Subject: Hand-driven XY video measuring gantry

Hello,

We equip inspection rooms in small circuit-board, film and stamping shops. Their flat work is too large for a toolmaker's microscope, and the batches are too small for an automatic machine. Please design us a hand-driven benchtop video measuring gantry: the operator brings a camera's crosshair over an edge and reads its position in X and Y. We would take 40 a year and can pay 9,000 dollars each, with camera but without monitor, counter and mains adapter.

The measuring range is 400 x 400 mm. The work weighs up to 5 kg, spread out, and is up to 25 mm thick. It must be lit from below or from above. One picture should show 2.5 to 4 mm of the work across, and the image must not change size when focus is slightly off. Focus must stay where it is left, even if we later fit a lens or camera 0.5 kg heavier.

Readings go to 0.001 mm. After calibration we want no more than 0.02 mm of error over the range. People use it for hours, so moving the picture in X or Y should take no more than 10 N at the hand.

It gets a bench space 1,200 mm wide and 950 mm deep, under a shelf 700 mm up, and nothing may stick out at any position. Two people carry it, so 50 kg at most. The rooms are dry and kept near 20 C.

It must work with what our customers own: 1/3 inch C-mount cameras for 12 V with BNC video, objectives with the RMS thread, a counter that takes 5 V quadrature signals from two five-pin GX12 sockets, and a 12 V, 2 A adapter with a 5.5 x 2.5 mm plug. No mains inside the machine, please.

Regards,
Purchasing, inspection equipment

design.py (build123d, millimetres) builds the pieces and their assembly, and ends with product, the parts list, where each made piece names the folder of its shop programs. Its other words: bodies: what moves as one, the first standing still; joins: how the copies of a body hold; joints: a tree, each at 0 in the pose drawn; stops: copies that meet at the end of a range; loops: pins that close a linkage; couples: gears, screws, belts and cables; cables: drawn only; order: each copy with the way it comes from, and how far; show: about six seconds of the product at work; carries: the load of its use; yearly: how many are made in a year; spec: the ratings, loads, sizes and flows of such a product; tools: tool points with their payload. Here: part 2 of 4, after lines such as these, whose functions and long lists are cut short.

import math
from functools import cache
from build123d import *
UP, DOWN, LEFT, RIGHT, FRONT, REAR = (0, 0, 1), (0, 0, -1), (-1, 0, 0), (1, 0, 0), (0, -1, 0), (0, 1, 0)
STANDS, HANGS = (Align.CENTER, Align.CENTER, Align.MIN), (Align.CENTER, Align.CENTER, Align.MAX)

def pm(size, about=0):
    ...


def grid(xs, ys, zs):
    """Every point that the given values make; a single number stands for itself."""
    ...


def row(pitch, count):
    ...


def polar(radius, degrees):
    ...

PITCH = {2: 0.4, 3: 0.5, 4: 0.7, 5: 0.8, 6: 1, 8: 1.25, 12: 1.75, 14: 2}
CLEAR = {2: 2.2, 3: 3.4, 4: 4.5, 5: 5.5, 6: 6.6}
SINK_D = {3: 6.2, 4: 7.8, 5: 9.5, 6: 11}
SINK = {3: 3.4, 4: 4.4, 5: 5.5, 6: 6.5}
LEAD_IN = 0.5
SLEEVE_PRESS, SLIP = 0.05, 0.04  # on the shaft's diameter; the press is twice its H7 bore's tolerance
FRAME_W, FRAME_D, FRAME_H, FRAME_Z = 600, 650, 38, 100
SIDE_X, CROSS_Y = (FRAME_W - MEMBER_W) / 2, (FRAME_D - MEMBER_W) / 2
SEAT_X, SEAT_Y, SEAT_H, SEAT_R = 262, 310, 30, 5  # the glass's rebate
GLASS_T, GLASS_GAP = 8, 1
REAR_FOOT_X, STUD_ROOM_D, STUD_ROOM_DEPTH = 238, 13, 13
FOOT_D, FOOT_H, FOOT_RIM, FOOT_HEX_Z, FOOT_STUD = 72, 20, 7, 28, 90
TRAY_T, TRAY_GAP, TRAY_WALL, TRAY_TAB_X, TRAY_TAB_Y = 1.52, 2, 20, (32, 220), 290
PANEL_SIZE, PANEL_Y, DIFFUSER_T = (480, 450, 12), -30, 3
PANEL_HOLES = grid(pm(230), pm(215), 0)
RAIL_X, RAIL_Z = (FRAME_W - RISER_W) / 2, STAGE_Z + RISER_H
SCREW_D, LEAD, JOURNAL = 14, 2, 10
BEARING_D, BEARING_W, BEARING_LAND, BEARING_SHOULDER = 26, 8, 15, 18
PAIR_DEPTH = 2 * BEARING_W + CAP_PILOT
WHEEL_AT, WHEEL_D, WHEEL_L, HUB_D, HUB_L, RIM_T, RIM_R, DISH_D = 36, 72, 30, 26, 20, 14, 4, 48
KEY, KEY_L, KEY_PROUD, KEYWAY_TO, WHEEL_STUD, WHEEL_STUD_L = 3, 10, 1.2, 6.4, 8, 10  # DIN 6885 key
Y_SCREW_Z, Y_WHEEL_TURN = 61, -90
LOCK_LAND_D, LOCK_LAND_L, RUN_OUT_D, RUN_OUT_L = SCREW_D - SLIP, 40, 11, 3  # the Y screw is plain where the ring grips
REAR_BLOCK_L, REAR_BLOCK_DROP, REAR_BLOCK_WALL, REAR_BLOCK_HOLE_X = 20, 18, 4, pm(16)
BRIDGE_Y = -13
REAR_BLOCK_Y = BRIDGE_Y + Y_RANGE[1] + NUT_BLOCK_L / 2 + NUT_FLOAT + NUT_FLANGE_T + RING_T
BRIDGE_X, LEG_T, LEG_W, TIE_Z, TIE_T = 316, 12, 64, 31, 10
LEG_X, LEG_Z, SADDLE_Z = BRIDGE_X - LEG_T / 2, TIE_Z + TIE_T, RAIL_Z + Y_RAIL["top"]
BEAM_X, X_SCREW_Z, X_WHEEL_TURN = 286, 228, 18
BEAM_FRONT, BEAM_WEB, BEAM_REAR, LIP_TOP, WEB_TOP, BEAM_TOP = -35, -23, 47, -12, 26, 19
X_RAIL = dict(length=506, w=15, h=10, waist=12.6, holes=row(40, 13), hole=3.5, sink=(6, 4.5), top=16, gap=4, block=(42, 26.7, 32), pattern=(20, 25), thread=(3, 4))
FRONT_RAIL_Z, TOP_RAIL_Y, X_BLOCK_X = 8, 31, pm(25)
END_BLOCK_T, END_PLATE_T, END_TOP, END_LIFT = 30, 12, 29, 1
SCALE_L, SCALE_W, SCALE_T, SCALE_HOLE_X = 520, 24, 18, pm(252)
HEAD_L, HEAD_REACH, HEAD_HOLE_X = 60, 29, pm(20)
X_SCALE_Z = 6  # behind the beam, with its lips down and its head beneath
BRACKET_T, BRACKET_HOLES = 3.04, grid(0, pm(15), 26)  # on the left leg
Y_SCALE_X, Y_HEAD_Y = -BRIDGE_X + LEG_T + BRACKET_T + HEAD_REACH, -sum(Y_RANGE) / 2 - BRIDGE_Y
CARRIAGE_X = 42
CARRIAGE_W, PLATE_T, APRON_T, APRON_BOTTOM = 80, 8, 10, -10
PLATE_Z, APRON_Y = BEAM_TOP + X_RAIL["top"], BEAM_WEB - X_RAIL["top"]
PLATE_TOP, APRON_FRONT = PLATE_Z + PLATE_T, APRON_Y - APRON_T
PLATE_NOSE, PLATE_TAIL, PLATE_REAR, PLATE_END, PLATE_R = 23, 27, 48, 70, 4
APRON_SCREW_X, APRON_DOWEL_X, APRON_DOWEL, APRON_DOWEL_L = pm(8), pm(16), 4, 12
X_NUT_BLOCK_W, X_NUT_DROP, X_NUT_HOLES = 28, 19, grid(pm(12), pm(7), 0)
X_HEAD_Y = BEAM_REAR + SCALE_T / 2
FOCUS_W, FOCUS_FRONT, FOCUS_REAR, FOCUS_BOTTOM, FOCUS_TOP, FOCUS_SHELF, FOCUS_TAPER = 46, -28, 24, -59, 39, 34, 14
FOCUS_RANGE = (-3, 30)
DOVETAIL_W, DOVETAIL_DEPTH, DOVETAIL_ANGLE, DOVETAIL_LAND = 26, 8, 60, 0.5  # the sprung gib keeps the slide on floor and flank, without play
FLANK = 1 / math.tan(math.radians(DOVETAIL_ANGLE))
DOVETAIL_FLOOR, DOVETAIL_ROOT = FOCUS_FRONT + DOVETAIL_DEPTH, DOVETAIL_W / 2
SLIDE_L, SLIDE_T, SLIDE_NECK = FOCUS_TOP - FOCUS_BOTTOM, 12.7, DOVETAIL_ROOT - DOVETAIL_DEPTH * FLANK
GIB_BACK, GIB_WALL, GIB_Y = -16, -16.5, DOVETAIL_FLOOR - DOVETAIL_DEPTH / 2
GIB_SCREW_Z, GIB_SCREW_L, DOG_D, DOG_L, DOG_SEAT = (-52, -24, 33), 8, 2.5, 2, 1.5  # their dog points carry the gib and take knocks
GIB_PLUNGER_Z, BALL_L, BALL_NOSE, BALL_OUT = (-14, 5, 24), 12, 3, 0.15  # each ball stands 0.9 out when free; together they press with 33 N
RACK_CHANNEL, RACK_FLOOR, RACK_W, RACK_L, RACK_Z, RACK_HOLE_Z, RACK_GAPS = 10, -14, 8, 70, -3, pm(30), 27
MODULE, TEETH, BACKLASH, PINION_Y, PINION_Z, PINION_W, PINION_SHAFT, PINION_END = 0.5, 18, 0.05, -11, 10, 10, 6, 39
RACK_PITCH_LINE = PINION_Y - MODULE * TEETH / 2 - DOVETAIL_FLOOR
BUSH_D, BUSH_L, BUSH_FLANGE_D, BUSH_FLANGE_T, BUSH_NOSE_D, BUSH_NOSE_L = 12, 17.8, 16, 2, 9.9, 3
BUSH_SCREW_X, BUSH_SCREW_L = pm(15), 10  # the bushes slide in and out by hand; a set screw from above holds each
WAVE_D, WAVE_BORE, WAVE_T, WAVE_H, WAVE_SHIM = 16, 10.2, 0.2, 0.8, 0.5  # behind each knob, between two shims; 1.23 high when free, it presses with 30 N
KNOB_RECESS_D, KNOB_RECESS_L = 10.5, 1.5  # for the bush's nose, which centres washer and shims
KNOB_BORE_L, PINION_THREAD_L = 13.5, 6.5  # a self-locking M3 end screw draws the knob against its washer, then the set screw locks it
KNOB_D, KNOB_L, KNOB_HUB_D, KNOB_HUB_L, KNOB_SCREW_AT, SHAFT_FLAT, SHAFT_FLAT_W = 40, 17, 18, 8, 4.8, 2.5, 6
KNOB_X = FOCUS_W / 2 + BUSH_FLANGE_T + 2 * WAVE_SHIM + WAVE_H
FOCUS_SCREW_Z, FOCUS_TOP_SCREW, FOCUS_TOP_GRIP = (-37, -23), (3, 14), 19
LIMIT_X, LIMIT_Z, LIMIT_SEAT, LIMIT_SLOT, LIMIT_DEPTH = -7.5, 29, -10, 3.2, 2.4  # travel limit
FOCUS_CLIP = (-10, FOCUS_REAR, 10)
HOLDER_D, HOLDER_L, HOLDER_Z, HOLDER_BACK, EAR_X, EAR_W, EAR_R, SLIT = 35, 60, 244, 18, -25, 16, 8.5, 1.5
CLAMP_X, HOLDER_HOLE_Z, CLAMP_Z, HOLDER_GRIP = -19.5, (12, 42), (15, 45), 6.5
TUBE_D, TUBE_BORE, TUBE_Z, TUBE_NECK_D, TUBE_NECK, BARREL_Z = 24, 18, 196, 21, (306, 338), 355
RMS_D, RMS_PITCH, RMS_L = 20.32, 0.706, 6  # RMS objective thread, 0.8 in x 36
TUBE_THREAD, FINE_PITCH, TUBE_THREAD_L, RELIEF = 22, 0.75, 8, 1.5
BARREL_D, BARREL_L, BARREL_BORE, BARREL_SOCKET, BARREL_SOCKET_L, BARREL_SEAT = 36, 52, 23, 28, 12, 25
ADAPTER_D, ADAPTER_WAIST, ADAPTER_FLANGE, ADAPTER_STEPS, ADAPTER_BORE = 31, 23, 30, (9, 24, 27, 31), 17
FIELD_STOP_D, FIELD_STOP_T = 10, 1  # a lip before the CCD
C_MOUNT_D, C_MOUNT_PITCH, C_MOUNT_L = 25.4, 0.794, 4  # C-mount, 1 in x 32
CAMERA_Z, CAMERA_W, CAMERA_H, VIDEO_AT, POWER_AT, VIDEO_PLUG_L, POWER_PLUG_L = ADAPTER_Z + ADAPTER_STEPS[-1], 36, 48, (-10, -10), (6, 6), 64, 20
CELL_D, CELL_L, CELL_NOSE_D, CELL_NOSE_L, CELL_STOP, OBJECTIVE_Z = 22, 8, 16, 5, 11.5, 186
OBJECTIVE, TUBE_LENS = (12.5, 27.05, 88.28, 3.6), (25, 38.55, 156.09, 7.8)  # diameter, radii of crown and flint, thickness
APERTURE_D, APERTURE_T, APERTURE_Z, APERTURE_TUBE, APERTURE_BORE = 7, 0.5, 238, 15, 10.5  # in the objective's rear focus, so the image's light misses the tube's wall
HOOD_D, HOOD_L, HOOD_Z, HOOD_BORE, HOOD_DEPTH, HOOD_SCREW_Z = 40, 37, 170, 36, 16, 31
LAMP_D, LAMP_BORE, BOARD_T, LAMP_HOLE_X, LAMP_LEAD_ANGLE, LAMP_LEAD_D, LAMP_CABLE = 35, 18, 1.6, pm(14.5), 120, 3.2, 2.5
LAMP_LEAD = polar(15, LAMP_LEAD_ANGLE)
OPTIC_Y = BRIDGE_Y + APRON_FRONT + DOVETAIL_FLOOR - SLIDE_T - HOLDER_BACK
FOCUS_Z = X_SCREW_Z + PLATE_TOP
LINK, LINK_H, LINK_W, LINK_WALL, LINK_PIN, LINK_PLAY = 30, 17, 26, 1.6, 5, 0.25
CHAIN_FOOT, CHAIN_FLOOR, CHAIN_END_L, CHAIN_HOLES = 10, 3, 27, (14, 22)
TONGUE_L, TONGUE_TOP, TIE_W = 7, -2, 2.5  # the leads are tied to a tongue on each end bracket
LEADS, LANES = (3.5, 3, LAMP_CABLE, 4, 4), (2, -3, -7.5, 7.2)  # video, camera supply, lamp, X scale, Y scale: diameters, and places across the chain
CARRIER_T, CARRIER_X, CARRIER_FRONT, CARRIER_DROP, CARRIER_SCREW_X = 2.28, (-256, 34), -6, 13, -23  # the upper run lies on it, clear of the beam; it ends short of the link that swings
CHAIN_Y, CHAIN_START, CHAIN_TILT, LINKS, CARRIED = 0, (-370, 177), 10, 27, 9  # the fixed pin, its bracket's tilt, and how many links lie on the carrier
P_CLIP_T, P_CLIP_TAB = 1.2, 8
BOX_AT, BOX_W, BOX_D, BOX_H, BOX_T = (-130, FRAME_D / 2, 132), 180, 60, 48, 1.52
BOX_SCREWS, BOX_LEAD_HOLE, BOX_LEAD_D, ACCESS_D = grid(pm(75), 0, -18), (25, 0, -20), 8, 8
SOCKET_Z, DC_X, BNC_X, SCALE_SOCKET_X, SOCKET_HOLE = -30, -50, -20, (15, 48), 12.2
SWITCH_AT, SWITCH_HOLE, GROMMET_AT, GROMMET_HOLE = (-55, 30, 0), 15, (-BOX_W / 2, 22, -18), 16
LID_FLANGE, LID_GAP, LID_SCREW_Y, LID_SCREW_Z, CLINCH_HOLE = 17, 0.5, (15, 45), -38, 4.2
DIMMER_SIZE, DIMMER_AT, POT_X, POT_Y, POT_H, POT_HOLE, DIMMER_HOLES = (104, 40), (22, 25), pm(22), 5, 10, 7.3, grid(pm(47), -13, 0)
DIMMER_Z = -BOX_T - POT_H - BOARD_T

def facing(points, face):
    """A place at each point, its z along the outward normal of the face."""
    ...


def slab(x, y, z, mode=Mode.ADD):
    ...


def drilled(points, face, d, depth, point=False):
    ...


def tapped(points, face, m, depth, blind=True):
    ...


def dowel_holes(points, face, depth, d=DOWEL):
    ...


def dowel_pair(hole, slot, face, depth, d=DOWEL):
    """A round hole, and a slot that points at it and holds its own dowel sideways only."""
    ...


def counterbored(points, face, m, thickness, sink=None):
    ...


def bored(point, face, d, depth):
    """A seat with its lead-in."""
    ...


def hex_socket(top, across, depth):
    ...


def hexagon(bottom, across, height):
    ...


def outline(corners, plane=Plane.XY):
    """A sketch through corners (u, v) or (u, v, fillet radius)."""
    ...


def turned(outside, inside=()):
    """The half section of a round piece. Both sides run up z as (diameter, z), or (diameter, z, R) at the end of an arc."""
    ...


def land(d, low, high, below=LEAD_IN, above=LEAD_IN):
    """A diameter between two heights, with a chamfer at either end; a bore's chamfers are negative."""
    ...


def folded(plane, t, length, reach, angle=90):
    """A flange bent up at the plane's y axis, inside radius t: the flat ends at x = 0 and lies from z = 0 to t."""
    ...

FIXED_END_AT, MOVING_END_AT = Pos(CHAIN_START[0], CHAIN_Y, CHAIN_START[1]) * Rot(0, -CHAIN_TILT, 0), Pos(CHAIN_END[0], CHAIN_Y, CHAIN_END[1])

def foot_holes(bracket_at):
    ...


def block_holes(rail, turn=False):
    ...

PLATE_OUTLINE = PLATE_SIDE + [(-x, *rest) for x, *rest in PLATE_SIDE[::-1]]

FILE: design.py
TOP_BLOCK_SCREWS = [(x + at, y + TOP_RAIL_Y, PLATE_TOP) for at in X_BLOCK_X for x, y, _ in block_holes(X_RAIL)]
APRON_BLOCK_SCREWS = [(x + at, APRON_FRONT, z + FRONT_RAIL_Z) for at in X_BLOCK_X for x, z, _ in block_holes(X_RAIL)]
APRON_MID, APRON_GRIP = APRON_Y - APRON_T / 2, PLATE_T - SINK[3]
PLATE_DOWELS = (*grid(APRON_DOWEL_X, APRON_MID, PLATE_TOP), UP, PLATE_T)
NUT_BLOCK_SCREWS = [(x, y, PLATE_TOP) for x, y, _ in X_NUT_HOLES]
CHAIN_END_SCREWS = [(x - CARRIAGE_X, y - BRIDGE_Y, PLATE_TOP) for x, y, _ in foot_holes(MOVING_END_AT)]
CARRIER_SCREW = (CARRIER_SCREW_X, CHAIN_Y - BRIDGE_Y, PLATE_TOP)
X_BRACKET_SCREWS = grid(HEAD_HOLE_X, PLATE_END, PLATE_Z + PLATE_T / 2)


@cache
def make_carriage_plate():
    with BuildPart() as plate:
        extrude(outline(PLATE_OUTLINE, Plane.XY.offset(PLATE_Z)), amount=PLATE_T)
        counterbored(TOP_BLOCK_SCREWS, UP, 3, PLATE_T)
        counterbored(NUT_BLOCK_SCREWS + grid(APRON_SCREW_X, APRON_MID, PLATE_TOP), UP, 4, PLATE_T)
        dowel_pair(*PLATE_DOWELS, APRON_DOWEL)
        tapped([(FOCUS_TOP_SCREW[0], APRON_FRONT + FOCUS_TOP_SCREW[1], PLATE_TOP)], UP, 5, PLATE_T, blind=False)
        tapped([*CHAIN_END_SCREWS, CARRIER_SCREW], UP, 3, PLATE_T, blind=False)
        tapped(X_BRACKET_SCREWS, REAR, 4, 10)
    return plate.part


# The carrier's flange hangs in front, from its tip to just short of the plate.
CARRIER_FLAT, CARRIER_FLANGE = (CARRIER_FRONT + 2 * CARRIER_T, CHAIN_Y - BRIDGE_Y + LINK_W / 2), (CARRIER_X[0], -CARRIAGE_W / 2 - 1)
CARRIER_HOLES = [(x, y, 0) for x, y, _ in [*CHAIN_END_SCREWS, CARRIER_SCREW]]


@cache
def make_chain_carrier():
    with BuildPart() as carrier:
        slab(CARRIER_X, CARRIER_FLAT, (-CARRIER_T, 0))
        folded(Plane((sum(CARRIER_FLANGE) / 2, CARRIER_FLAT[0], 0), x_dir=FRONT, z_dir=DOWN), CARRIER_T, CARRIER_FLANGE[1] - CARRIER_FLANGE[0], CARRIER_DROP)
        # An upstand behind the chain runs on over the carriage and stiffens the root
        folded(Plane((sum(CARRIER_X) / 2, CARRIER_FLAT[1], -CARRIER_T), x_dir=REAR, z_dir=UP), CARRIER_T, CARRIER_X[1] - CARRIER_X[0], CARRIER_DROP)
        drilled(CARRIER_HOLES, UP, CLEAR[3], CARRIER_T)
    return carrier.part


# The X head's bracket, from the outer corner of its bend: x runs up its back, z forward along its foot
X_BRACKET_Y, X_BRACKET_Z = PLATE_END + BRACKET_T, X_SCALE_Z - HEAD_REACH - BRACKET_T
X_BRACKET_H, X_BRACKET_FOOT, X_BRACKET_SLOT = PLATE_TOP - X_BRACKET_Z + 3, 24, 6
X_BRACKET_SLOTS = [(z - X_BRACKET_Z, x) for x, _, z in X_BRACKET_SCREWS]
X_BRACKET_HOLES = grid(0, HEAD_HOLE_X, X_BRACKET_Y - X_HEAD_Y)


@cache
def make_x_head_bracket():
    with BuildPart() as bracket:
        slab((2 * BRACKET_T, X_BRACKET_H), pm(PLATE_TAIL), (0, BRACKET_T))
        folded(Plane((2 * BRACKET_T, 0, 0), x_dir=LEFT, z_dir=UP), BRACKET_T, 2 * PLATE_TAIL, X_BRACKET_FOOT)
        with BuildSketch():
            with Locations(*X_BRACKET_SLOTS):
                SlotOverall(X_BRACKET_SLOT, CLEAR[4])
        extrude(amount=BRACKET_T, mode=Mode.SUBTRACT)
        drilled(X_BRACKET_HOLES, LEFT, CLEAR[4], BRACKET_T)
    return bracket.part


@cache
def make_apron():
    with BuildPart() as apron:
        slab(pm(CARRIAGE_W / 2), (APRON_FRONT, APRON_Y), (APRON_BOTTOM, PLATE_Z))
        counterbored(APRON_BLOCK_SCREWS, FRONT, 3, APRON_T, APRON_T - APRON_GRIP)
        tapped([(0, APRON_FRONT, PLATE_TOP + z) for z in FOCUS_SCREW_Z], FRONT, 4, APRON_T, blind=False)
        tapped(grid(APRON_SCREW_X, APRON_MID, PLATE_Z), UP, 4, 10)
        dowel_holes(grid(APRON_DOWEL_X, APRON_MID, PLATE_Z), UP, APRON_DOWEL_L / 2, APRON_DOWEL)
    return apron.part


FOCUS_OUTLINE = [(FOCUS_FRONT, FOCUS_BOTTOM), (-FOCUS_TAPER, FOCUS_BOTTOM), (0, FOCUS_BOTTOM + FOCUS_TAPER), (0, 0), (FOCUS_REAR, 0), (FOCUS_REAR, FOCUS_SHELF), (0, FOCUS_TOP), (FOCUS_FRONT, FOCUS_TOP)]
FOCUS_TOP_SEAT = [(*FOCUS_TOP_SCREW, FOCUS_TOP_GRIP)]


@cache
def make_focus_block():
    way = [(GIB_WALL, FOCUS_FRONT), (SLIDE_NECK, FOCUS_FRONT), (DOVETAIL_ROOT, DOVETAIL_FLOOR), (RACK_CHANNEL / 2, DOVETAIL_FLOOR), (RACK_CHANNEL / 2, RACK_FLOOR),
           (-RACK_CHANNEL / 2, RACK_FLOOR), (-RACK_CHANNEL / 2, DOVETAIL_FLOOR), (GIB_WALL, DOVETAIL_FLOOR)]
    with BuildPart() as block:
        extrude(outline(FOCUS_OUTLINE, Plane.YZ), amount=FOCUS_W / 2, both=True)
        extrude(outline(way), amount=SLIDE_L, both=True, mode=Mode.SUBTRACT)
        for face in (LEFT, RIGHT):
            bored((face[0] * FOCUS_W / 2, PINION_Y, PINION_Z), face, BUSH_D, FOCUS_W)
        counterbored(grid(0, RACK_FLOOR, FOCUS_SCREW_Z), FRONT, 4, -RACK_FLOOR)
        counterbored([(*FOCUS_TOP_SCREW, FOCUS_TOP)], UP, 5, FOCUS_TOP, FOCUS_TOP - FOCUS_TOP_GRIP)
        for m, heights in ((4, GIB_SCREW_Z), (5, GIB_PLUNGER_Z)):
            tapped(grid(-FOCUS_W / 2, GIB_Y, heights), LEFT, m, FOCUS_W / 2 + GIB_WALL, blind=False)
        tapped(grid(BUSH_SCREW_X, PINION_Y, FOCUS_TOP), UP, 4, FOCUS_TOP - PINION_Z, blind=False)
        drilled(grid(BUSH_SCREW_X, PINION_Y, FOCUS_TOP), UP, CLEAR[4], FOCUS_TOP - PINION_Z - BUSH_D / 2 - BUSH_SCREW_L)
        tapped([(LIMIT_X, DOVETAIL_FLOOR, LIMIT_Z)], FRONT, 3, LIMIT_SEAT - DOVETAIL_FLOOR, blind=False)
        drilled([(LIMIT_X, FOCUS_REAR, LIMIT_Z)], REAR, SINK_D[3], FOCUS_REAR - LIMIT_SEAT)
        tapped([FOCUS_CLIP], REAR, 4, 10)
    return block.part


@cache
def make_gib():
    section = [(GIB_BACK, FOCUS_FRONT), (-SLIDE_NECK, FOCUS_FRONT), (-DOVETAIL_ROOT, DOVETAIL_FLOOR), (GIB_BACK, DOVETAIL_FLOOR)]
    with BuildPart() as gib:
        extrude(outline(section, Plane.XY.offset(FOCUS_BOTTOM)), amount=SLIDE_L, dir=UP)
        drilled(grid(GIB_BACK, GIB_Y, GIB_SCREW_Z), LEFT, DOG_D + 0.1, DOG_SEAT)
    return gib.part


LIMIT_ENDS = (LIMIT_Z - FOCUS_RANGE[1], LIMIT_Z - FOCUS_RANGE[0])
HOLDER_SCREW_Z = [HOLDER_Z - FOCUS_Z + z for z in HOLDER_HOLE_Z]


@cache
def make_focus_slide():
    edge = DOVETAIL_W / 2 - DOVETAIL_LAND * FLANK
    side = [(edge, 0), (edge, -DOVETAIL_LAND), (SLIDE_NECK, -DOVETAIL_DEPTH), (SLIDE_NECK, -SLIDE_T)]
    with BuildPart() as slide:
        extrude(outline(side + [(-x, y) for x, y in side[::-1]], Plane.XY.offset(FOCUS_BOTTOM)), amount=SLIDE_L, dir=UP)
        with BuildSketch(Plane.XZ):
            with Locations((LIMIT_X, sum(LIMIT_ENDS) / 2)):
                SlotOverall(LIMIT_ENDS[1] - LIMIT_ENDS[0] + 3, LIMIT_SLOT, rotation=90)
        extrude(amount=LIMIT_DEPTH, mode=Mode.SUBTRACT)
        counterbored(grid(0, 0, HOLDER_SCREW_Z), REAR, 4, SLIDE_T, SLIDE_T - HOLDER_GRIP)
        tapped([(0, 0, RACK_Z + z) for z in RACK_HOLE_Z], REAR, 3, 8)
    return slide.part


TOOTH_PITCH, PRESSURE = math.pi * MODULE, math.radians(20)
RACK_H = RACK_PITCH_LINE + MODULE
RACK_GAP_Z = [PINION_Z - RACK_Z - (k - 3) * TOOTH_PITCH for k in range(RACK_GAPS)]


@cache
def make_rack():
    half = lambda height: TOOTH_PITCH / 4 + BACKLASH / 2 + height * math.tan(PRESSURE)
    with BuildPart() as rack:
        slab(pm(RACK_W / 2), (0, RACK_H), pm(RACK_L / 2))
        with BuildSketch(Plane.YZ):
            with Locations(*[(RACK_PITCH_LINE, z) for z in RACK_GAP_Z]):
                Polygon(*[(h, s * half(h)) for h, s in ((-1.25 * MODULE, -1), (MODULE, -1), (MODULE, 1), (-1.25 * MODULE, 1))], align=None)
        extrude(amount=RACK_W, both=True, mode=Mode.SUBTRACT)
        counterbored(grid(0, RACK_H, RACK_HOLE_Z), REAR, 3, RACK_H)
    return rack.part


PINION_OUT = [*land(PINION_SHAFT - SLIP, -PINION_END, -PINION_W / 2, above=0), *land(MODULE * (TEETH + 2), -PINION_W / 2, PINION_W / 2, 0, 0), *land(PINION_SHAFT - SLIP, PINION_W / 2, PINION_END, 0)]
SHAFT_FLAT_Z = pm(KNOB_X + KNOB_SCREW_AT)


@cache
def make_pinion():
    pitch_r = MODULE * TEETH / 2
    base_r, root_r, tip_r = pitch_r * math.cos(PRESSURE), pitch_r - 1.25 * MODULE, pitch_r + MODULE + 0.05
    involute = lambda angle: math.tan(angle) - angle
    half_gap = lambda r: math.degrees((TOOTH_PITCH + 2 * BACKLASH) / (4 * pitch_r) - involute(PRESSURE) + involute(math.acos(min(1, base_r / r))))
    radii = [base_r + (tip_r - base_r) * k / 3 for k in range(4)]
    with BuildSketch() as gap:
        with BuildLine():
            flanks = [Spline(*[polar(r, side * half_gap(r)) for r in radii]) for side in (-1, 1)]
            Polyline(flanks[0] @ 0, polar(root_r, -half_gap(base_r)), polar(root_r, half_gap(base_r)), flanks[1] @ 0)
            Polyline(flanks[0] @ 1, (tip_r + MODULE, 0), flanks[1] @ 1)
        make_face()
    with BuildPart() as pinion:
        revolve(turned(PINION_OUT), Axis.Z)
        with BuildSketch():
            with PolarLocations(0, TEETH, 180 / TEETH):
                add(gap.sketch)
        extrude(amount=PINION_W / 2, both=True, mode=Mode.SUBTRACT)
        for z in SHAFT_FLAT_Z:
            slab(pm(PINION_SHAFT), (SHAFT_FLAT, PINION_SHAFT), pm(SHAFT_FLAT_W / 2, z), Mode.SUBTRACT)
        for face in (UP, DOWN):
            tapped([(0, 0, face[2] * PINION_END)], face, 3, PINION_THREAD_L)
    return pinion.part


BUSH_OUT = [*land(BUSH_D - SLIP, -BUSH_L, 0, above=0), *land(BUSH_FLANGE_D, 0, BUSH_FLANGE_T, 0, 0.3), *land(BUSH_NOSE_D, BUSH_FLANGE_T, BUSH_FLANGE_T + BUSH_NOSE_L, 0, 0.3)]
BUSH_IN = land(PINION_SHAFT, -BUSH_L, BUSH_FLANGE_T + BUSH_NOSE_L, -LEAD_IN, 0)


@cache
def make_pinion_bush():
    with BuildPart() as bush:
        revolve(turned(BUSH_OUT, BUSH_IN), Axis.Z)
    return bush.part


KNOB_OUT = [*land(KNOB_HUB_D, 0, KNOB_HUB_L, above=0), *land(KNOB_D, KNOB_HUB_L, KNOB_L, 1, 1)]
KNOB_IN = [*land(KNOB_RECESS_D, 0, KNOB_RECESS_L, 0, 0), *land(PINION_SHAFT, KNOB_RECESS_L, KNOB_BORE_L, -LEAD_IN, 0), *land(CLEAR[3], KNOB_BORE_L, KNOB_L, 0, 0)]


@cache
def make_focus_knob():
    with BuildPart() as knob:
        revolve(turned(KNOB_OUT, KNOB_IN), Axis.Z)
        tapped([(0, KNOB_HUB_D / 2, KNOB_SCREW_AT)], REAR, 4, KNOB_HUB_D / 2, blind=False)
    return knob.part


# ================================================================ microscope
HOLDER_R = HOLDER_D / 2
HOLDER_TANGENT = polar(HOLDER_R, math.degrees(math.atan2(HOLDER_BACK, SLIDE_NECK) - math.acos(HOLDER_R / math.hypot(SLIDE_NECK, HOLDER_BACK))))
EAR_BLEND = (-math.sqrt((HOLDER_R + EAR_R) ** 2 - (EAR_W / 2 + EAR_R) ** 2), -EAR_W / 2 - EAR_R)
EAR_ROOT = tuple(v * HOLDER_R / (HOLDER_R + EAR_R) for v in EAR_BLEND)
HOLDER_BACKSIDE = [HOLDER_TANGENT, (SLIDE_NECK, HOLDER_BACK), (-SLIDE_NECK, HOLDER_BACK), (EAR_X, EAR_W / 2), (EAR_X, -EAR_W / 2), (EAR_BLEND[0], -EAR_W / 2)]
CLAMP_SEAT = -EAR_W / 2 + SINK[4]


def holder_outline():
    with BuildSketch() as section:
        with BuildLine():
            Polyline(*HOLDER_BACKSIDE)
            RadiusArc(HOLDER_BACKSIDE[-1], EAR_ROOT, EAR_R)
            ThreePointArc(EAR_ROOT, (0, -HOLDER_R), HOLDER_TANGENT)
        make_face()
    return section.sketch


@cache
def make_lens_holder():
    with BuildPart() as holder:
        extrude(holder_outline(), amount=HOLDER_L)
        bored((0, 0, HOLDER_L), UP, TUBE_D, HOLDER_L)
        slab((EAR_X, 0), pm(SLIT / 2), (0, HOLDER_L), Mode.SUBTRACT)
        tapped(grid(0, HOLDER_BACK, HOLDER_HOLE_Z), REAR, 4, HOLDER_BACK, blind=False)
        counterbored(grid(CLAMP_X, -HOLDER_R, CLAMP_Z), FRONT, 4, HOLDER_R, HOLDER_R + CLAMP_SEAT)
        tapped(grid(CLAMP_X, 0, CLAMP_Z), FRONT, 4, 7.5)
    return holder.part


def spigot(d, pitch, shoulder, length):
    """A male thread above a shoulder, with its relief."""
    return [*land(d - 1.6 * pitch, shoulder, shoulder + RELIEF, 0, 0), *land(d, shoulder + RELIEF, shoulder + length, 0, 0.6)]


TUBE_L = BARREL_Z - TUBE_Z
NECK_LOW, NECK_HIGH = [z - TUBE_Z for z in TUBE_NECK]
TUBE_OUT = [*land(TUBE_D - SLIP, 0, NECK_LOW, above=0), *land(TUBE_NECK_D, NECK_LOW, NECK_HIGH, 0, 0), *land(TUBE_D - SLIP, NECK_HIGH, TUBE_L, 0, 0), *spigot(TUBE_THREAD, FINE_PITCH, TUBE_L, TUBE_THREAD_L)]
TUBE_IN = [*land(RMS_D, 0, RMS_L + 1.5, 0, 0), *land(RMS_D - RMS_PITCH, RMS_L + 1.5, RMS_L + 4, 0, 0), *land(TUBE_BORE, RMS_L + 4, TUBE_L + TUBE_THREAD_L, 0, 0)]


@cache
def make_lens_tube():
    with BuildPart() as tube:
        revolve(turned(TUBE_OUT, TUBE_IN), Axis.Z)
    return tube.part


CELL_SEAT = OBJECTIVE_Z - TUBE_Z
CELL_OUT = [*land(CELL_NOSE_D, -CELL_L - CELL_NOSE_L, -CELL_L, above=0), *land(CELL_D, -CELL_L, 0, above=0), *spigot(RMS_D, RMS_PITCH, 0, RMS_L)]
CELL_IN = [*land(CELL_STOP, -CELL_L - CELL_NOSE_L, CELL_SEAT, 0, 0), *land(OBJECTIVE[0] + 0.1, CELL_SEAT, RMS_L, 0, -LEAD_IN)]


@cache
def make_objective_cell():
    with BuildPart() as cell:
        revolve(turned(CELL_OUT, CELL_IN), Axis.Z)
    return cell.part


APERTURE_L = APERTURE_Z - TUBE_Z
APERTURE_OUT = [*land(OBJECTIVE[0] + 0.1 - SLIP, 0, RMS_L, 0.3, 0), *land(APERTURE_TUBE, RMS_L, APERTURE_L, 0)]
APERTURE_IN = [*land(APERTURE_BORE, 0, APERTURE_L - APERTURE_T, 0, 0), *land(APERTURE_D, APERTURE_L - APERTURE_T, APERTURE_L, 0, 0)]


@cache
def make_aperture_stop():
    with BuildPart() as stop:
        revolve(turned(APERTURE_OUT, APERTURE_IN), Axis.Z)
    return stop.part


BARREL_OUT = land(BARREL_D, 0, BARREL_L, 1, 1)
BARREL_IN = [*land(TUBE_THREAD, 0, TUBE_THREAD_L + 2, 0, 0), *land(BARREL_BORE, TUBE_THREAD_L + 2, BARREL_SEAT, 0, 0), *land(TUBE_LENS[0] + 0.1, BARREL_SEAT, BARREL_L - BARREL_SOCKET_L - 1, 0, 0),
             *land(BARREL_SOCKET, BARREL_L - BARREL_SOCKET_L - 1, BARREL_L, 0, -LEAD_IN)]
BARREL_SCREW_Z = BARREL_L - BARREL_SOCKET_L / 2


@cache
def make_barrel():
    with BuildPart() as barrel:
        revolve(turned(BARREL_OUT, BARREL_IN), Axis.Z)
        for face in (REAR, LEFT):  # they set the crosshair along X
            tapped([Vector(face) * (BARREL_D / 2) + (0, 0, BARREL_SCREW_Z)], face, 3, BARREL_D / 2, blind=False)
    return barrel.part


ADAPTER_OUT = [*land(BARREL_SOCKET - SLIP, -BARREL_SOCKET_L, 0, above=0), (ADAPTER_D, 0), (ADAPTER_D, ADAPTER_STEPS[0]), *land(ADAPTER_WAIST, *ADAPTER_STEPS[1:3], 0, 0),
               *land(ADAPTER_FLANGE, *ADAPTER_STEPS[2:], 0, 0), *spigot(C_MOUNT_D, C_MOUNT_PITCH, ADAPTER_STEPS[-1], C_MOUNT_L)]
FIELD_STOP_Z = ADAPTER_STEPS[-1] + C_MOUNT_L - FIELD_STOP_T
ADAPTER_IN = [*land(ADAPTER_BORE, -BARREL_SOCKET_L, FIELD_STOP_Z, 0, 0), *land(FIELD_STOP_D, FIELD_STOP_Z, FIELD_STOP_Z + FIELD_STOP_T, 0, 0)]


@cache
def make_camera_adapter():
    with BuildPart() as adapter:
        revolve(turned(ADAPTER_OUT, ADAPTER_IN), Axis.Z)
    return adapter.part


HOOD_OUT = land(HOOD_D, 0, HOOD_L, above=1)
HOOD_IN = [*land(HOOD_BORE, 0, HOOD_DEPTH, 0, 0), *land(TUBE_D, HOOD_DEPTH, HOOD_L, 0, -LEAD_IN)]


@cache
def make_lamp_hood():
    with BuildPart() as hood:
        revolve(turned(HOOD_OUT, HOOD_IN), Axis.Z)
        tapped(grid(LAMP_HOLE_X, 0, HOOD_DEPTH), DOWN, 2, 6)
        drilled([(*LAMP_LEAD, HOOD_L)], UP, LAMP_LEAD_D, HOOD_L - HOOD_DEPTH)
        for face in (REAR, LEFT):
            tapped([Vector(face) * (HOOD_D / 2) + (0, 0, HOOD_SCREW_Z)], face, 3, HOOD_D / 2, blind=False)
    return hood.part


@cache
def make_lamp_board():
    with BuildPart() as board:
        Cylinder(LAMP_D / 2, BOARD_T, align=STANDS)
        Hole(LAMP_BORE / 2)
        drilled(grid(LAMP_HOLE_X, 0, 0), DOWN, CLEAR[2], BOARD_T)
    return board.part


# ================================================================ control box
POTS = [(DIMMER_AT[0] + x, DIMMER_AT[1] + POT_Y, 0) for x in POT_X]
DIMMER_POSTS = [(DIMMER_AT[0] + x, DIMMER_AT[1] + y, 0) for x, y, _ in DIMMER_HOLES]
BOX_TOP_HOLES = [(SWITCH_AT, SWITCH_HOLE), *[(at, POT_HOLE) for at in POTS], *[(at, CLEAR[3]) for at in DIMMER_POSTS]]
BOX_WALL_HOLES = {FRONT: [(BOX_LEAD_HOLE, BOX_LEAD_D), *[(at, CLEAR[4]) for at in BOX_SCREWS]],
                  REAR: [*[((x, BOX_D, z), ACCESS_D) for x, _, z in BOX_SCREWS], *[(at, SOCKET_HOLE) for at in grid([DC_X, BNC_X, *SCALE_SOCKET_X], BOX_D, SOCKET_Z)]],
                  LEFT: [(GROMMET_AT, GROMMET_HOLE), *[(at, CLEAR[3]) for at in grid(-BOX_W / 2, LID_SCREW_Y, LID_SCREW_Z)]],
                  RIGHT: [(at, CLEAR[3]) for at in grid(BOX_W / 2, LID_SCREW_Y, LID_SCREW_Z)]}
BOX_FLAT = (BOX_W - 4 * BOX_T, BOX_D - 4 * BOX_T)
LID_W, LID_D = BOX_W - 2 * BOX_T, BOX_D - 2 * BOX_T - 2 * LID_GAP


@cache
def make_control_box():
    with BuildPart() as box:
        with Locations((0, BOX_D / 2, 0)):
            Box(*BOX_FLAT, BOX_T, align=HANGS)
        for face, holes in BOX_WALL_HOLES.items():
            root = (face[0] * BOX_FLAT[0] / 2, (BOX_D + face[1] * BOX_FLAT[1]) / 2, 0)
            folded(Plane(root, x_dir=face, z_dir=DOWN), BOX_T, BOX_FLAT[abs(face[0])], BOX_H)
            for at, d in holes:
                drilled([at], face, d, BOX_T)
        for at, d in BOX_TOP_HOLES:
            drilled([at], UP, d, BOX_T)
    return box.part


@cache
def make_box_lid():
    with BuildPart() as lid:
        Box(LID_W - 4 * BOX_T, LID_D, BOX_T, align=STANDS)
        for face in (LEFT, RIGHT):
            folded(Plane((face[0] * (LID_W / 2 - 2 * BOX_T), 0, 0), x_dir=face, z_dir=UP), BOX_T, LID_D, LID_FLANGE)
            drilled([(face[0] * LID_W / 2, y - BOX_D / 2, LID_SCREW_Z + BOX_H) for y in LID_SCREW_Y], face, CLINCH_HOLE, BOX_T)
    return lid.part

POT_PINS, POT_LUGS, POT_PIN_HOLE, POT_LUG_SLOT, DIMMER_R = grid(row(2.5, 3), -7.5, 0), grid(pm(4.8), 0, 0), 1.1, (1.3, 2.4), 2


@cache
def make_dimmer_board():
    with BuildPart() as board:
        with BuildSketch():
            RectangleRounded(*DIMMER_SIZE, DIMMER_R)
            with Locations(*DIMMER_HOLES):
                Circle(1.6, mode=Mode.SUBTRACT)
            with Locations(*grid(POT_X, POT_Y, 0)):
                with Locations(*POT_PINS):
                    Circle(POT_PIN_HOLE / 2, mode=Mode.SUBTRACT)
                with Locations(*POT_LUGS):
                    SlotOverall(*POT_LUG_SLOT[::-1], rotation=90, mode=Mode.SUBTRACT)
        extrude(amount=BOARD_T)
    return board.part


# ================================================================ bought parts
def rail_section(rail, play=0.0):
    w, waist, h = rail["w"] / 2 + play, rail["waist"] / 2 + play, rail["h"]
    side = [(w, -play), (w, 0.45 * h), (waist, 0.58 * h), (waist, 0.68 * h), (w, 0.8 * h), (w, 0.95 * h + play), (w - 0.05 * h, h + play)]
    return outline(side + [(-y, z) for y, z in side[::-1]], Plane.YZ)


def profile_rail(rail):
    with BuildPart() as bar:
        extrude(rail_section(rail), amount=rail["length"] / 2, both=True)
        drilled(grid(rail["holes"], 0, rail["h"]), UP, rail["hole"], rail["h"])
        drilled(grid(rail["holes"], 0, rail["h"]), UP, *rail["sink"])
    return bar.part


def rail_block(rail):
    length, steel, width = rail["block"]
    with BuildPart() as block:
        slab(pm(steel / 2), pm(width / 2), (rail["gap"], rail["top"]))
        slab(pm(length / 2), pm(width / 2 - 0.5), (rail["gap"], rail["top"] - 1))  # end caps and wipers
        extrude(rail_section(rail, 0.15), amount=length, both=True, mode=Mode.SUBTRACT)
        drilled([(x, y, rail["top"]) for x, y, _ in block_holes(rail)], UP, *rail["thread"])
    return block.part


def lead_screw(length, plain=0):
    """Its fixed bearing pair's block face lies at z = 0, the floating bearing's shoulder at -length; plain is the length of a land for the lock."""
    seat, groove, run_out = WHEEL_AT + HUB_L - 0.5, -length - BEARING_W, -PAIR_DEPTH - plain
    tail = [*land(JOURNAL, groove - 2.5, groove - 1.1, above=0), *land(9.6, groove - 1.1, groove, 0, 0), *land(JOURNAL, groove, -length, 0, 0)]
    lock = [*land(RUN_OUT_D, run_out - RUN_OUT_L, run_out, 0, 0), *land(LOCK_LAND_D, run_out, -PAIR_DEPTH, above=0.3)] if plain else []
    threaded = land(SCREW_D, -length, lock[0][1] if plain else -PAIR_DEPTH, 0.3, 0.3)
    with BuildPart() as screw:
        revolve(turned([*tail, *threaded, *lock, *land(JOURNAL, -PAIR_DEPTH, seat, 0), *land(WHEEL_STUD, seat, seat + WHEEL_STUD_L, 0)]), Axis.Z)
        with BuildSketch(Plane.YZ.offset(JOURNAL / 2 + KEY_PROUD - KEY)):
            with Locations((0, WHEEL_AT + HUB_L / 2)):
                SlotOverall(KEY_L, KEY, rotation=90)
        extrude(amount=KEY, mode=Mode.SUBTRACT)
    return screw.part


@cache
def sleeve(outer, inner, length):
    # Washers and bearing rings; balls are not drawn
    with BuildPart() as ring:
        Cylinder(outer / 2, length, align=STANDS)
        Hole(inner / 2)
    return ring.part


@cache
def make_wave_washer():
    rise = (WAVE_H - WAVE_T) / 2
    waves = [Edge.make_spline([(*polar(d / 2, a), rise + polar(rise, 3 * a)[0]) for a in range(0, 360, 10)], periodic=True) for d in (WAVE_BORE, WAVE_D)]
    with BuildPart() as washer:
        extrude(Face.make_surface_from_curves(*waves), amount=WAVE_T, dir=UP)
    return washer.part


@cache
def make_key():
    with BuildPart() as key:
        with BuildSketch():
            SlotOverall(KEY_L, KEY)
        extrude(amount=KEY)
    return key.part


@cache
def make_circlip():
    with BuildPart() as ring:
        with BuildSketch():
            with Locations((0, 0.36)):
                Circle(6.24)
            with Locations((0, -5.4)):
                Rectangle(8.4, 4)
            Circle(4.8, mode=Mode.SUBTRACT)
            Rectangle(2.4, 10, align=(Align.CENTER, Align.MAX), mode=Mode.SUBTRACT)
            with Locations((-2.7, -6), (2.7, -6)):
                Circle(0.75, mode=Mode.SUBTRACT)
        extrude(amount=1)
    return ring.part


@cache
def cap_screw(m, length):
    head, key = {2: (3.8, 1.5), 3: (5.5, 2.5), 4: (7, 3), 5: (8.5, 4), 6: (10, 5)}[m]
    with BuildPart() as screw:
        revolve(turned([*land(m, -length, 0, 0.6 * PITCH[m], 0), *land(head, 0, m, 0, 0.1 * m)]), Axis.Z)
        hex_socket(m, key, 0.55 * m)
    return screw.part


@cache
def button_screw(m, length):
    head, height, key = {3: (5.7, 1.65, 2), 4: (7.6, 2.2, 2.5)}[m]
    with BuildPart() as screw:
        revolve(turned([*land(m, -length, 0, 0.6 * PITCH[m], 0), (head, 0), (head, 0.15 * height), (1.2 * key, height, 0.6 * head)]), Axis.Z)
        hex_socket(height, key, 0.6 * height)
    return screw.part


@cache
def set_screw(m, length, tip=0.0, tip_d=2.4):
    with BuildPart() as screw:
        revolve(turned([*(land(tip_d, -length, tip - length, 0, 0) if tip else []), *land(m, tip - length, 0, 0.6 * PITCH[m], 0)]), Axis.Z)
        hex_socket(0, m / 2, 2)
    return screw.part


@cache
def plunger(length, nose, out, slotted):
    """M5. Its nose, pressed in as far as it sits, touches z = 0; the body lies above."""
    # Spring and nose are drawn as one with the body
    with BuildPart() as body:
        revolve(turned(land(5, out, out + length, 0.4, 0.4)), Axis.Z)
        with Locations((0, 0, nose / 2)):
            Sphere(nose / 2)
        if slotted:
            slab(pm(3), pm(0.4), pm(0.9, out + length), Mode.SUBTRACT)
        else:
            hex_socket(out + length, 1.5, 1.5)
    return body.part


@cache
def shoulder_screw(d, length):
    m, thread_l, head, height, key = {4: (3, 7, 7, 3, 2), 6: (5, 9.5, 10, 4.5, 3)}[d]
    with BuildPart() as screw:
        revolve(turned([*land(m, -thread_l, 0, above=0), *land(d, 0, length, 0, 0), *land(head, length, length + height, 0, 0.4)]), Axis.Z)
        hex_socket(length + height, key, 0.55 * height)
    return screw.part


@cache
def dowel_pin(d, length):
    with BuildPart() as pin:
        revolve(turned(land(d, 0, length, 0.1 * d, 0.1 * d)), Axis.Z)
    return pin.part


@cache
def hex_nut(d, across, height):
    with BuildPart() as nut:
        hexagon(0, across, height)
        Hole(d / 2)
    return nut.part


@cache
def make_dome_nut():
    with BuildPart() as nut:
        revolve(turned([(12.3, 0), (12.3, 9.85), (0, 16, 6.15)]), Axis.Z)
        hexagon(0, 13, 6.4)
        drilled([(0, 0, 0)], DOWN, WHEEL_STUD, 9.6)
    return nut.part


@cache
def make_clinch_nut():
    with BuildPart() as nut:
        revolve(turned([*land(CLINCH_HOLE, -0.9, 0, 0, 0), *land(6.3, 0, 1.5, 0, 0)], land(3, -0.9, 1.5, 0, 0)), Axis.Z)
    return nut.part


@cache
def make_foot_stud():
    with BuildPart() as stud:
        revolve(turned([*land(9, 12, FOOT_HEX_Z, 0, 0), *land(12, FOOT_HEX_Z, FOOT_HEX_Z + FOOT_STUD, 0, 1)]), Axis.Z)
        hexagon(FOOT_HEX_Z - 6, 14, 6)
        with Locations((0, 0, 12)):
            Sphere(8)
    return stud.part


@cache
def make_foot_pad():
    with BuildPart() as pad:
        revolve(turned([(FOOT_D - 2, 0), (FOOT_D, 1, 1), (FOOT_D, FOOT_RIM - 2), (FOOT_D - 5, FOOT_RIM + 1, 3.5), (28, FOOT_H - 2), (22, FOOT_H)]), Axis.Z)
        with Locations((0, 0, 12)):
            Sphere(8.05, mode=Mode.SUBTRACT)
        drilled([(0, 0, FOOT_H)], UP, 13, 8)
    return pad.part


@cache
def make_glass():
    with BuildPart() as glass:
        with BuildSketch():
            RectangleRounded(2 * (SEAT_X - GLASS_GAP), 2 * (SEAT_Y - GLASS_GAP), SEAT_R)
        extrude(amount=GLASS_T)
    return glass.part


@cache
def make_light_panel():
    with BuildPart() as panel:
        Box(*PANEL_SIZE, align=STANDS)
        tapped(PANEL_HOLES, DOWN, 4, PANEL_SIZE[2], blind=False)
    return panel.part


@cache
def make_scale():
    with BuildPart() as scale:
        Box(SCALE_L, SCALE_W, SCALE_T, align=STANDS)
        slab(pm(SCALE_HOLE_X[1] - 8), (0, SCALE_W), pm(1.6, SCALE_T / 2), Mode.SUBTRACT)  # between the sealing lips
        counterbored(grid(SCALE_HOLE_X, 0, SCALE_T), UP, 4, SCALE_T, 6)
    return scale.part


@cache
def make_read_head():
    with BuildPart() as head:
        slab(pm(HEAD_L / 2), (SCALE_W / 2 + 1, HEAD_REACH), (1, SCALE_T - 1))
        slab(pm(15), (2, HEAD_REACH), pm(1.2, SCALE_T / 2))
        tapped(grid(HEAD_HOLE_X, HEAD_REACH, SCALE_T / 2), REAR, 4, 9, blind=False)
    return head.part


def link_cheeks(pin_x, toward, reach, inner):
    """Two side plates round a pin: inner ones carry the studs, outer ones the eyes."""
    outer_y = LINK_W / 2 - inner * (LINK_WALL + LINK_PLAY)
    for side in (-1, 1):
        slab((pin_x, pin_x + toward * reach), (side * outer_y, side * (outer_y - LINK_WALL)), pm(LINK_H / 2))
        face, at = (0, side, 0), [(pin_x, side * outer_y, 0)]
        with Locations(*facing(at, face)):
            Cylinder(LINK_H / 2, LINK_WALL, align=HANGS)
            if inner:
                Cylinder(LINK_PIN / 2, LINK_WALL + LINK_PLAY, align=STANDS)
        if not inner:
            drilled(at, face, LINK_PIN + 0.2, LINK_WALL)


LINK_INSIDE = LINK_W - 2 * (2 * LINK_WALL + LINK_PLAY)
LINK_CLEAR = LINK_H / 2 + 3


@cache
def make_chain_link():
    # The moulded stops that limit its bend are not drawn
    with BuildPart() as link:
        slab((LINK_CLEAR, LINK - LINK_CLEAR), pm(LINK_W / 2), pm(LINK_H / 2))
        slab((0, LINK), pm(LINK_INSIDE / 2), pm(LINK_H / 2 - LINK_WALL), Mode.SUBTRACT)
        link_cheeks(0, 1, LINK - LINK_CLEAR + 2, False)
        link_cheeks(LINK, -1, LINK - LINK_CLEAR + 2, True)
    return link.part


@cache
def chain_end(inner):
    with BuildPart() as end:
        slab((LINK_CLEAR - 1, CHAIN_END_L), pm(LINK_W / 2), (-CHAIN_FOOT, LINK_H / 2))
        slab((0, CHAIN_END_L), pm(LINK_INSIDE / 2), (CHAIN_FLOOR - CHAIN_FOOT, LINK_H), Mode.SUBTRACT)
        slab((CHAIN_END_L - LINK_WALL, CHAIN_END_L + TONGUE_L), pm(LINK_INSIDE / 2), (TONGUE_TOP - LINK_WALL, TONGUE_TOP))
        link_cheeks(0, 1, CHAIN_END_L, inner)
        drilled(grid(CHAIN_HOLES, 0, -CHAIN_FOOT), DOWN, CLEAR[3], CHAIN_FLOOR)
    return end.part


@cache
def make_chain_tie():
    """Drawn tight round a bracket's tongue and the leads on it, which lie in the order of their thickness."""
    half, under = LINK_INSIDE / 2, TONGUE_TOP - LINK_WALL
    with BuildPart() as tie:
        for grow, mode in ((1, Mode.ADD), (0, Mode.SUBTRACT)):
            y, low, thin, thick = half + grow, under - grow, TONGUE_TOP + min(LEADS) + grow, TONGUE_TOP + max(LEADS) + grow
            extrude(outline([(-y, low), (y, low), (y, thick, 2 + grow), (max(LANES), thick), (-y, thin, 1 + grow)], Plane.YZ), amount=TIE_W / 2, both=True, mode=mode)
        with Locations((0, max(LANES) - 2, TONGUE_TOP + max(LEADS) + 0.2)):
            Box(4.7, 5, 3.6, align=STANDS)
    return tie.part


def sag(radius, d):
    return radius - math.sqrt(radius**2 - d**2 / 4)


@cache
def achromat(d, crown, flint, thickness):
    """The flint's edge lies on z = 0, the crown faces up."""
    low = -sag(flint, d)
    with BuildPart() as lens:
        revolve(turned([(0, low), (d, 0, flint), (d, low + thickness - sag(crown, d)), (0, low + thickness, crown)]), Axis.Z)
    return lens.part


@cache
def make_camera():
    with BuildPart() as camera:
        Box(CAMERA_W, CAMERA_W, CAMERA_H, align=STANDS)
        fillet(camera.edges().filter_by(Axis.Z), 3)
        drilled([(0, 0, 0)], DOWN, C_MOUNT_D, 6)
        drilled([(0, 0, 0)], DOWN, 16, 17.526)  # to the CCD
        slab((-15, 3), (-CAMERA_W / 2, 1 - CAMERA_W / 2), (CAMERA_H - 14, CAMERA_H - 6), Mode.SUBTRACT)
        drilled([(*POWER_AT, CAMERA_H)], UP, 5.5, 9)
        with Locations((*VIDEO_AT, CAMERA_H)):
            Cylinder(4, 10, align=STANDS)
    return camera.part


@cache
def make_camera_switches():
    with BuildPart() as window:
        slab((-15, 3), (-CAMERA_W / 2, 1 - CAMERA_W / 2), (CAMERA_H - 14, CAMERA_H - 6))
    return window.part


@cache
def make_video_adapter():
    with BuildPart() as plug:
        revolve(turned([*land(11, 0, 22, 1, 1), *land(9, 22, 42, 0, 0)], [(8, 0), (8, 10), (0, 10), (0, 42)]), Axis.Z)
    return plug.part


@cache
def make_video_boot():
    with BuildPart() as boot:
        revolve(turned([(10, 42), (10, VIDEO_PLUG_L - 8), (6, VIDEO_PLUG_L)]), Axis.Z)
    return boot.part


@cache
def make_power_plug():
    with BuildPart() as plug:
        revolve(turned([*land(5.5, -9, 0, above=0), (10, 0), (10, POWER_PLUG_L - 3), (6, POWER_PLUG_L)]), Axis.Z)
    return plug.part


@cache
def p_clip(d):
    """The screw is at the origin; the cables run along y, on its -x side."""
    reach, middle = d / 2 + P_CLIP_TAB, d / 2 + P_CLIP_T
    with BuildPart() as clip:
        slab((-reach, 5), pm(5), (0, 2 * P_CLIP_T))
        with Locations(*facing([(-reach, 0, middle)], FRONT)):
            Cylinder(middle, 10)
            Cylinder(d / 2, 10, mode=Mode.SUBTRACT)
        drilled([(0, 0, 0)], DOWN, 4.4, 2 * P_CLIP_T)
    return clip.part


def lead_beside(d):
    """How far from the axis the lamp's lead lies when it is tied to a diameter."""
    return (d + LAMP_CABLE) / 2 + 0.1


@cache
def cable_tie(d):
    """Drawn tight round a tube and the lead that lies beside it toward +x."""
    reach = lead_beside(d)
    with BuildPart() as tie:
        for grow, mode in ((1, Mode.ADD), (0, Mode.SUBTRACT)):
            big, small = d / 2 + grow, reach - d / 2 + grow
            angle = math.degrees(math.acos((big - small) / reach))
            (x, y), (u, v) = polar(big, angle), polar(small, angle)
            with BuildSketch():
                with BuildLine():
                    ThreePointArc((x, y), (-big, 0), (x, -y))
                    ThreePointArc((reach + u, v), (reach + small, 0), (reach + u, -v))
                    Line((x, y), (reach + u, v))
                    Line((x, -y), (reach + u, -v))
                make_face()
            extrude(amount=1.25, both=True, mode=mode)
        with PolarLocations(d / 2 + 2, 1, 60):
            Box(3.6, 5, 4.7)
    return tie.part


@cache
def grommet(hole, bore, flange):
    with BuildPart() as ring:
        revolve(turned([*land(flange, -BOX_T - 2, -BOX_T, above=0), *land(hole, -BOX_T, 0, 0, 0), *land(flange, 0, 2, 0)], land(bore, -BOX_T - 2, 2, 0, 0)), Axis.Z)
    return ring.part


@cache
def panel_socket(flange, thread, nose_d, nose_l, mouth, pins):
    """The flange lies on z = 0; the thread passes through the panel toward -z."""
    with BuildPart() as socket:
        revolve(turned([*land(12, -thread, 0, 0.4, 0), *land(flange, 0, 2, 0, 0), *(land(nose_d, 2, 2 + nose_l, 0, 0) if nose_l else [])]), Axis.Z)
        outer = -thread if pins > 1 else 2 + nose_l
        drilled([(0, 0, outer)], DOWN if pins > 1 else UP, mouth, 8)
        with Locations((0, 0, -thread + 1 if pins > 1 else outer - 8)), PolarLocations(2.7 if pins > 1 else 0, pins):
            Cylinder(0.5 if pins > 1 else 1.2, 7, align=STANDS)
    return socket.part


@cache
def make_switch():
    with BuildPart() as body:
        revolve(turned([(13, -12), (SWITCH_HOLE + 0.8, -BOX_T - 0.4), (SWITCH_HOLE + 0.8, -BOX_T), *land(SWITCH_HOLE - 0.3, -BOX_T, 0, 0, 0), *land(18, 0, 1.8, 0, 0.8)]), Axis.Z)
        Sphere(6.3, mode=Mode.SUBTRACT)
        for y in pm(3.5):
            slab(pm(2.4), pm(0.4, y), (-19, -12))
    return body.part


@cache
def make_rocker():
    with BuildPart() as rocker:
        Sphere(6.1)
        with Locations(Rot(10, 0, 0) * Pos(0, 0, 2.4)):
            Box(14, 14, 7, align=STANDS, mode=Mode.SUBTRACT)
    return rocker.part


@cache
def make_pot_body():
    with BuildPart() as body:
        Box(9.5, 10.6, POT_H, align=STANDS)
        slab(pm(4), (-8, 0), (4, 6))
        Cylinder(3.5, POT_H + 5, align=STANDS)
        with Locations(*POT_PINS):
            Box(0.9, 0.5, 9)
        with Locations(*POT_LUGS):
            Box(0.8, 1.8, 7)
        drilled([(0, 0, POT_H + 5)], UP, 6.12, 7)
    return body.part


@cache
def make_pot_shaft():
    with BuildPart() as shaft:
        revolve(turned(land(6, POT_H - 1.8, POT_H + 15, 0)), Axis.Z)
    return shaft.part


@cache
def make_pot_knob():
    with BuildPart() as knob:
        revolve(turned(land(15, 0, 16, 0, 0.6), [(12, 0), (12, 2.5), (6.06, 2.5), (6.06, 13), (0, 13), (0, 16)]), Axis.Z)
        slab(pm(0.4), (3, 8), (15.4, 16), Mode.SUBTRACT)
        drilled([(0, -7.5, 6)], FRONT, 3, 7)
    return knob.part


@cache
def make_standoff():
    with BuildPart() as post:
        hexagon(0, 5.5, POT_H)
        Hole(1.5)
    return post.part


# ================================================================ where each copy goes, in the order of assembly
PLACES, BODIES, JOINS, SCREWS = {}, {"frame": []}, [], {}


def fit(piece, body, places):
    """Notes copies of a piece on a body, and gives their names."""
    names = []
    for place in places if isinstance(places, list) else [places]:
        PLACES.setdefault(piece, []).append(place)
        names.append(f"{piece}-{len(PLACES[piece])}")
    BODIES.setdefault(body, []).extend(names)
    return names


def step(names, way, travel=60):
    return {"put": names, "from": [round(v, 4) for v in way], "travel": travel}


def put(piece, body, places, way, travel=60, join=None):
    """One step; join is (copy, how) for what its copies are pressed, glued or clamped to."""
    names = fit(piece, body, places)
    JOINS.extend([name, *join] for name in names if join)
    return step(names, way, travel)


def group(name, steps, way, travel):
    return [{"group": name, "steps": steps}, step([f"@{name}"], way, travel)]


def normal(place, face):
    return tuple(Plane(place).from_local_coords(face) - place.position)


def screws(size, body, piece_at, points, face, sunk=0, kind="Cap screw", travel=60):
    """Screws through the face of a piece that stands at piece_at, their heads' seats sunk below it."""
    name = f"{kind} M{size[0]}x{size[1]}"
    SCREWS[name] = f"{dict(C='ISO4762', B='ISO7380', S='ISO4026')[kind[0]]} {name.split()[-1]}"
    return put(name, body, [piece_at * at * Pos(0, 0, -sunk) for at in facing(points, face)], normal(piece_at, face), travel)


def dowels(size, body, piece_at, points, face, sunk, into, travel=60):
    # "press": an m6 pin is a drive fit in its H7 hole, and is set with retaining compound
    name = f"Dowel {size[0]}x{size[1]}"
    SCREWS[name] = f"ISO2338 {name.split()[-1]}"
    return put(name, body, [piece_at * at * Pos(0, 0, -sunk - size[1]) for at in facing(points, face)], normal(piece_at, face), travel, (into, "press"))


def frame_of(origin, x, z):
    return Location(Plane(origin, x_dir=x, z_dir=z))


SIDE_AT = [Pos(SIDE_X, 0, FRAME_Z), Pos(-SIDE_X, 0, FRAME_Z) * Rot(0, 0, 180)]
SIDE_MEMBERS = ("Side member-1", "Left member-1")
CROSS_AT = {out: Pos(0, out * CROSS_Y, FRAME_Z) for out in (-1, 1)}
RISER_AT = [at * Pos(RAIL_X - SIDE_X, 0, FRAME_H) for at in SIDE_AT]
FEET = [Pos(*at) for at in grid(pm(SIDE_X), -CROSS_Y, 0) + grid(pm(REAR_FOOT_X), CROSS_Y, 0)]
TRAY_AT, PANEL_AT = Pos(0, 0, FRAME_Z - TRAY_T), Pos(0, PANEL_Y, FRAME_Z)
Y_FACE, X_FACE = (0, -FRAME_D / 2, Y_SCREW_Z), (BEAM_X + END_BLOCK_T, BRIDGE_Y, X_SCREW_Z)
Y_SHAFT = frame_of(Y_FACE, (polar(1, Y_WHEEL_TURN)[0], 0, polar(1, Y_WHEEL_TURN)[1]), FRONT)
X_SHAFT = frame_of(X_FACE, (0, *polar(1, X_WHEEL_TURN)), RIGHT)
Y_SCREW_L, X_SCREW_L = FRAME_D / 2 + REAR_BLOCK_Y + REAR_BLOCK_WALL + 2, END_BLOCK_T + 2 * BEAM_X + 2
Y_NUT_AT, TIE_AT, BEAM_AT = Pos(0, BRIDGE_Y, Y_SCREW_Z), Pos(0, BRIDGE_Y, TIE_Z), Pos(0, BRIDGE_Y, X_SCREW_Z)
CARRIAGE_AT = BEAM_AT * Pos(CARRIAGE_X, 0, 0)
FOCUS_AT = CARRIAGE_AT * Pos(0, APRON_FRONT, PLATE_TOP)
SLIDE_AT = FOCUS_AT * Pos(0, DOVETAIL_FLOOR, 0)
PINION_AT = tuple((FOCUS_AT * Pos(0, PINION_Y, PINION_Z)).position)
FRONT_RAIL_AT, TOP_RAIL_AT = BEAM_AT * frame_of((0, BEAM_WEB, FRONT_RAIL_Z), RIGHT, FRONT), BEAM_AT * Pos(0, TOP_RAIL_Y, BEAM_TOP)
X_SCALE_AT = BEAM_AT * frame_of((0, BEAM_REAR, X_SCALE_Z), RIGHT, REAR)
Y_SCALE_AT = frame_of((Y_SCALE_X, 0, FRAME_Z), FRONT, DOWN)
BRACKET_AT = frame_of((LEG_T - BRIDGE_X, BRIDGE_Y, LEG_Z), REAR, RIGHT)
CONTROL_AT = Pos(*BOX_AT)
DIMMER_PLACE = CONTROL_AT * Pos(*DIMMER_AT, DIMMER_Z)
HERE = Pos(0, 0, 0)


def on_axis(z):
    return Pos(CARRIAGE_X, OPTIC_Y, z)
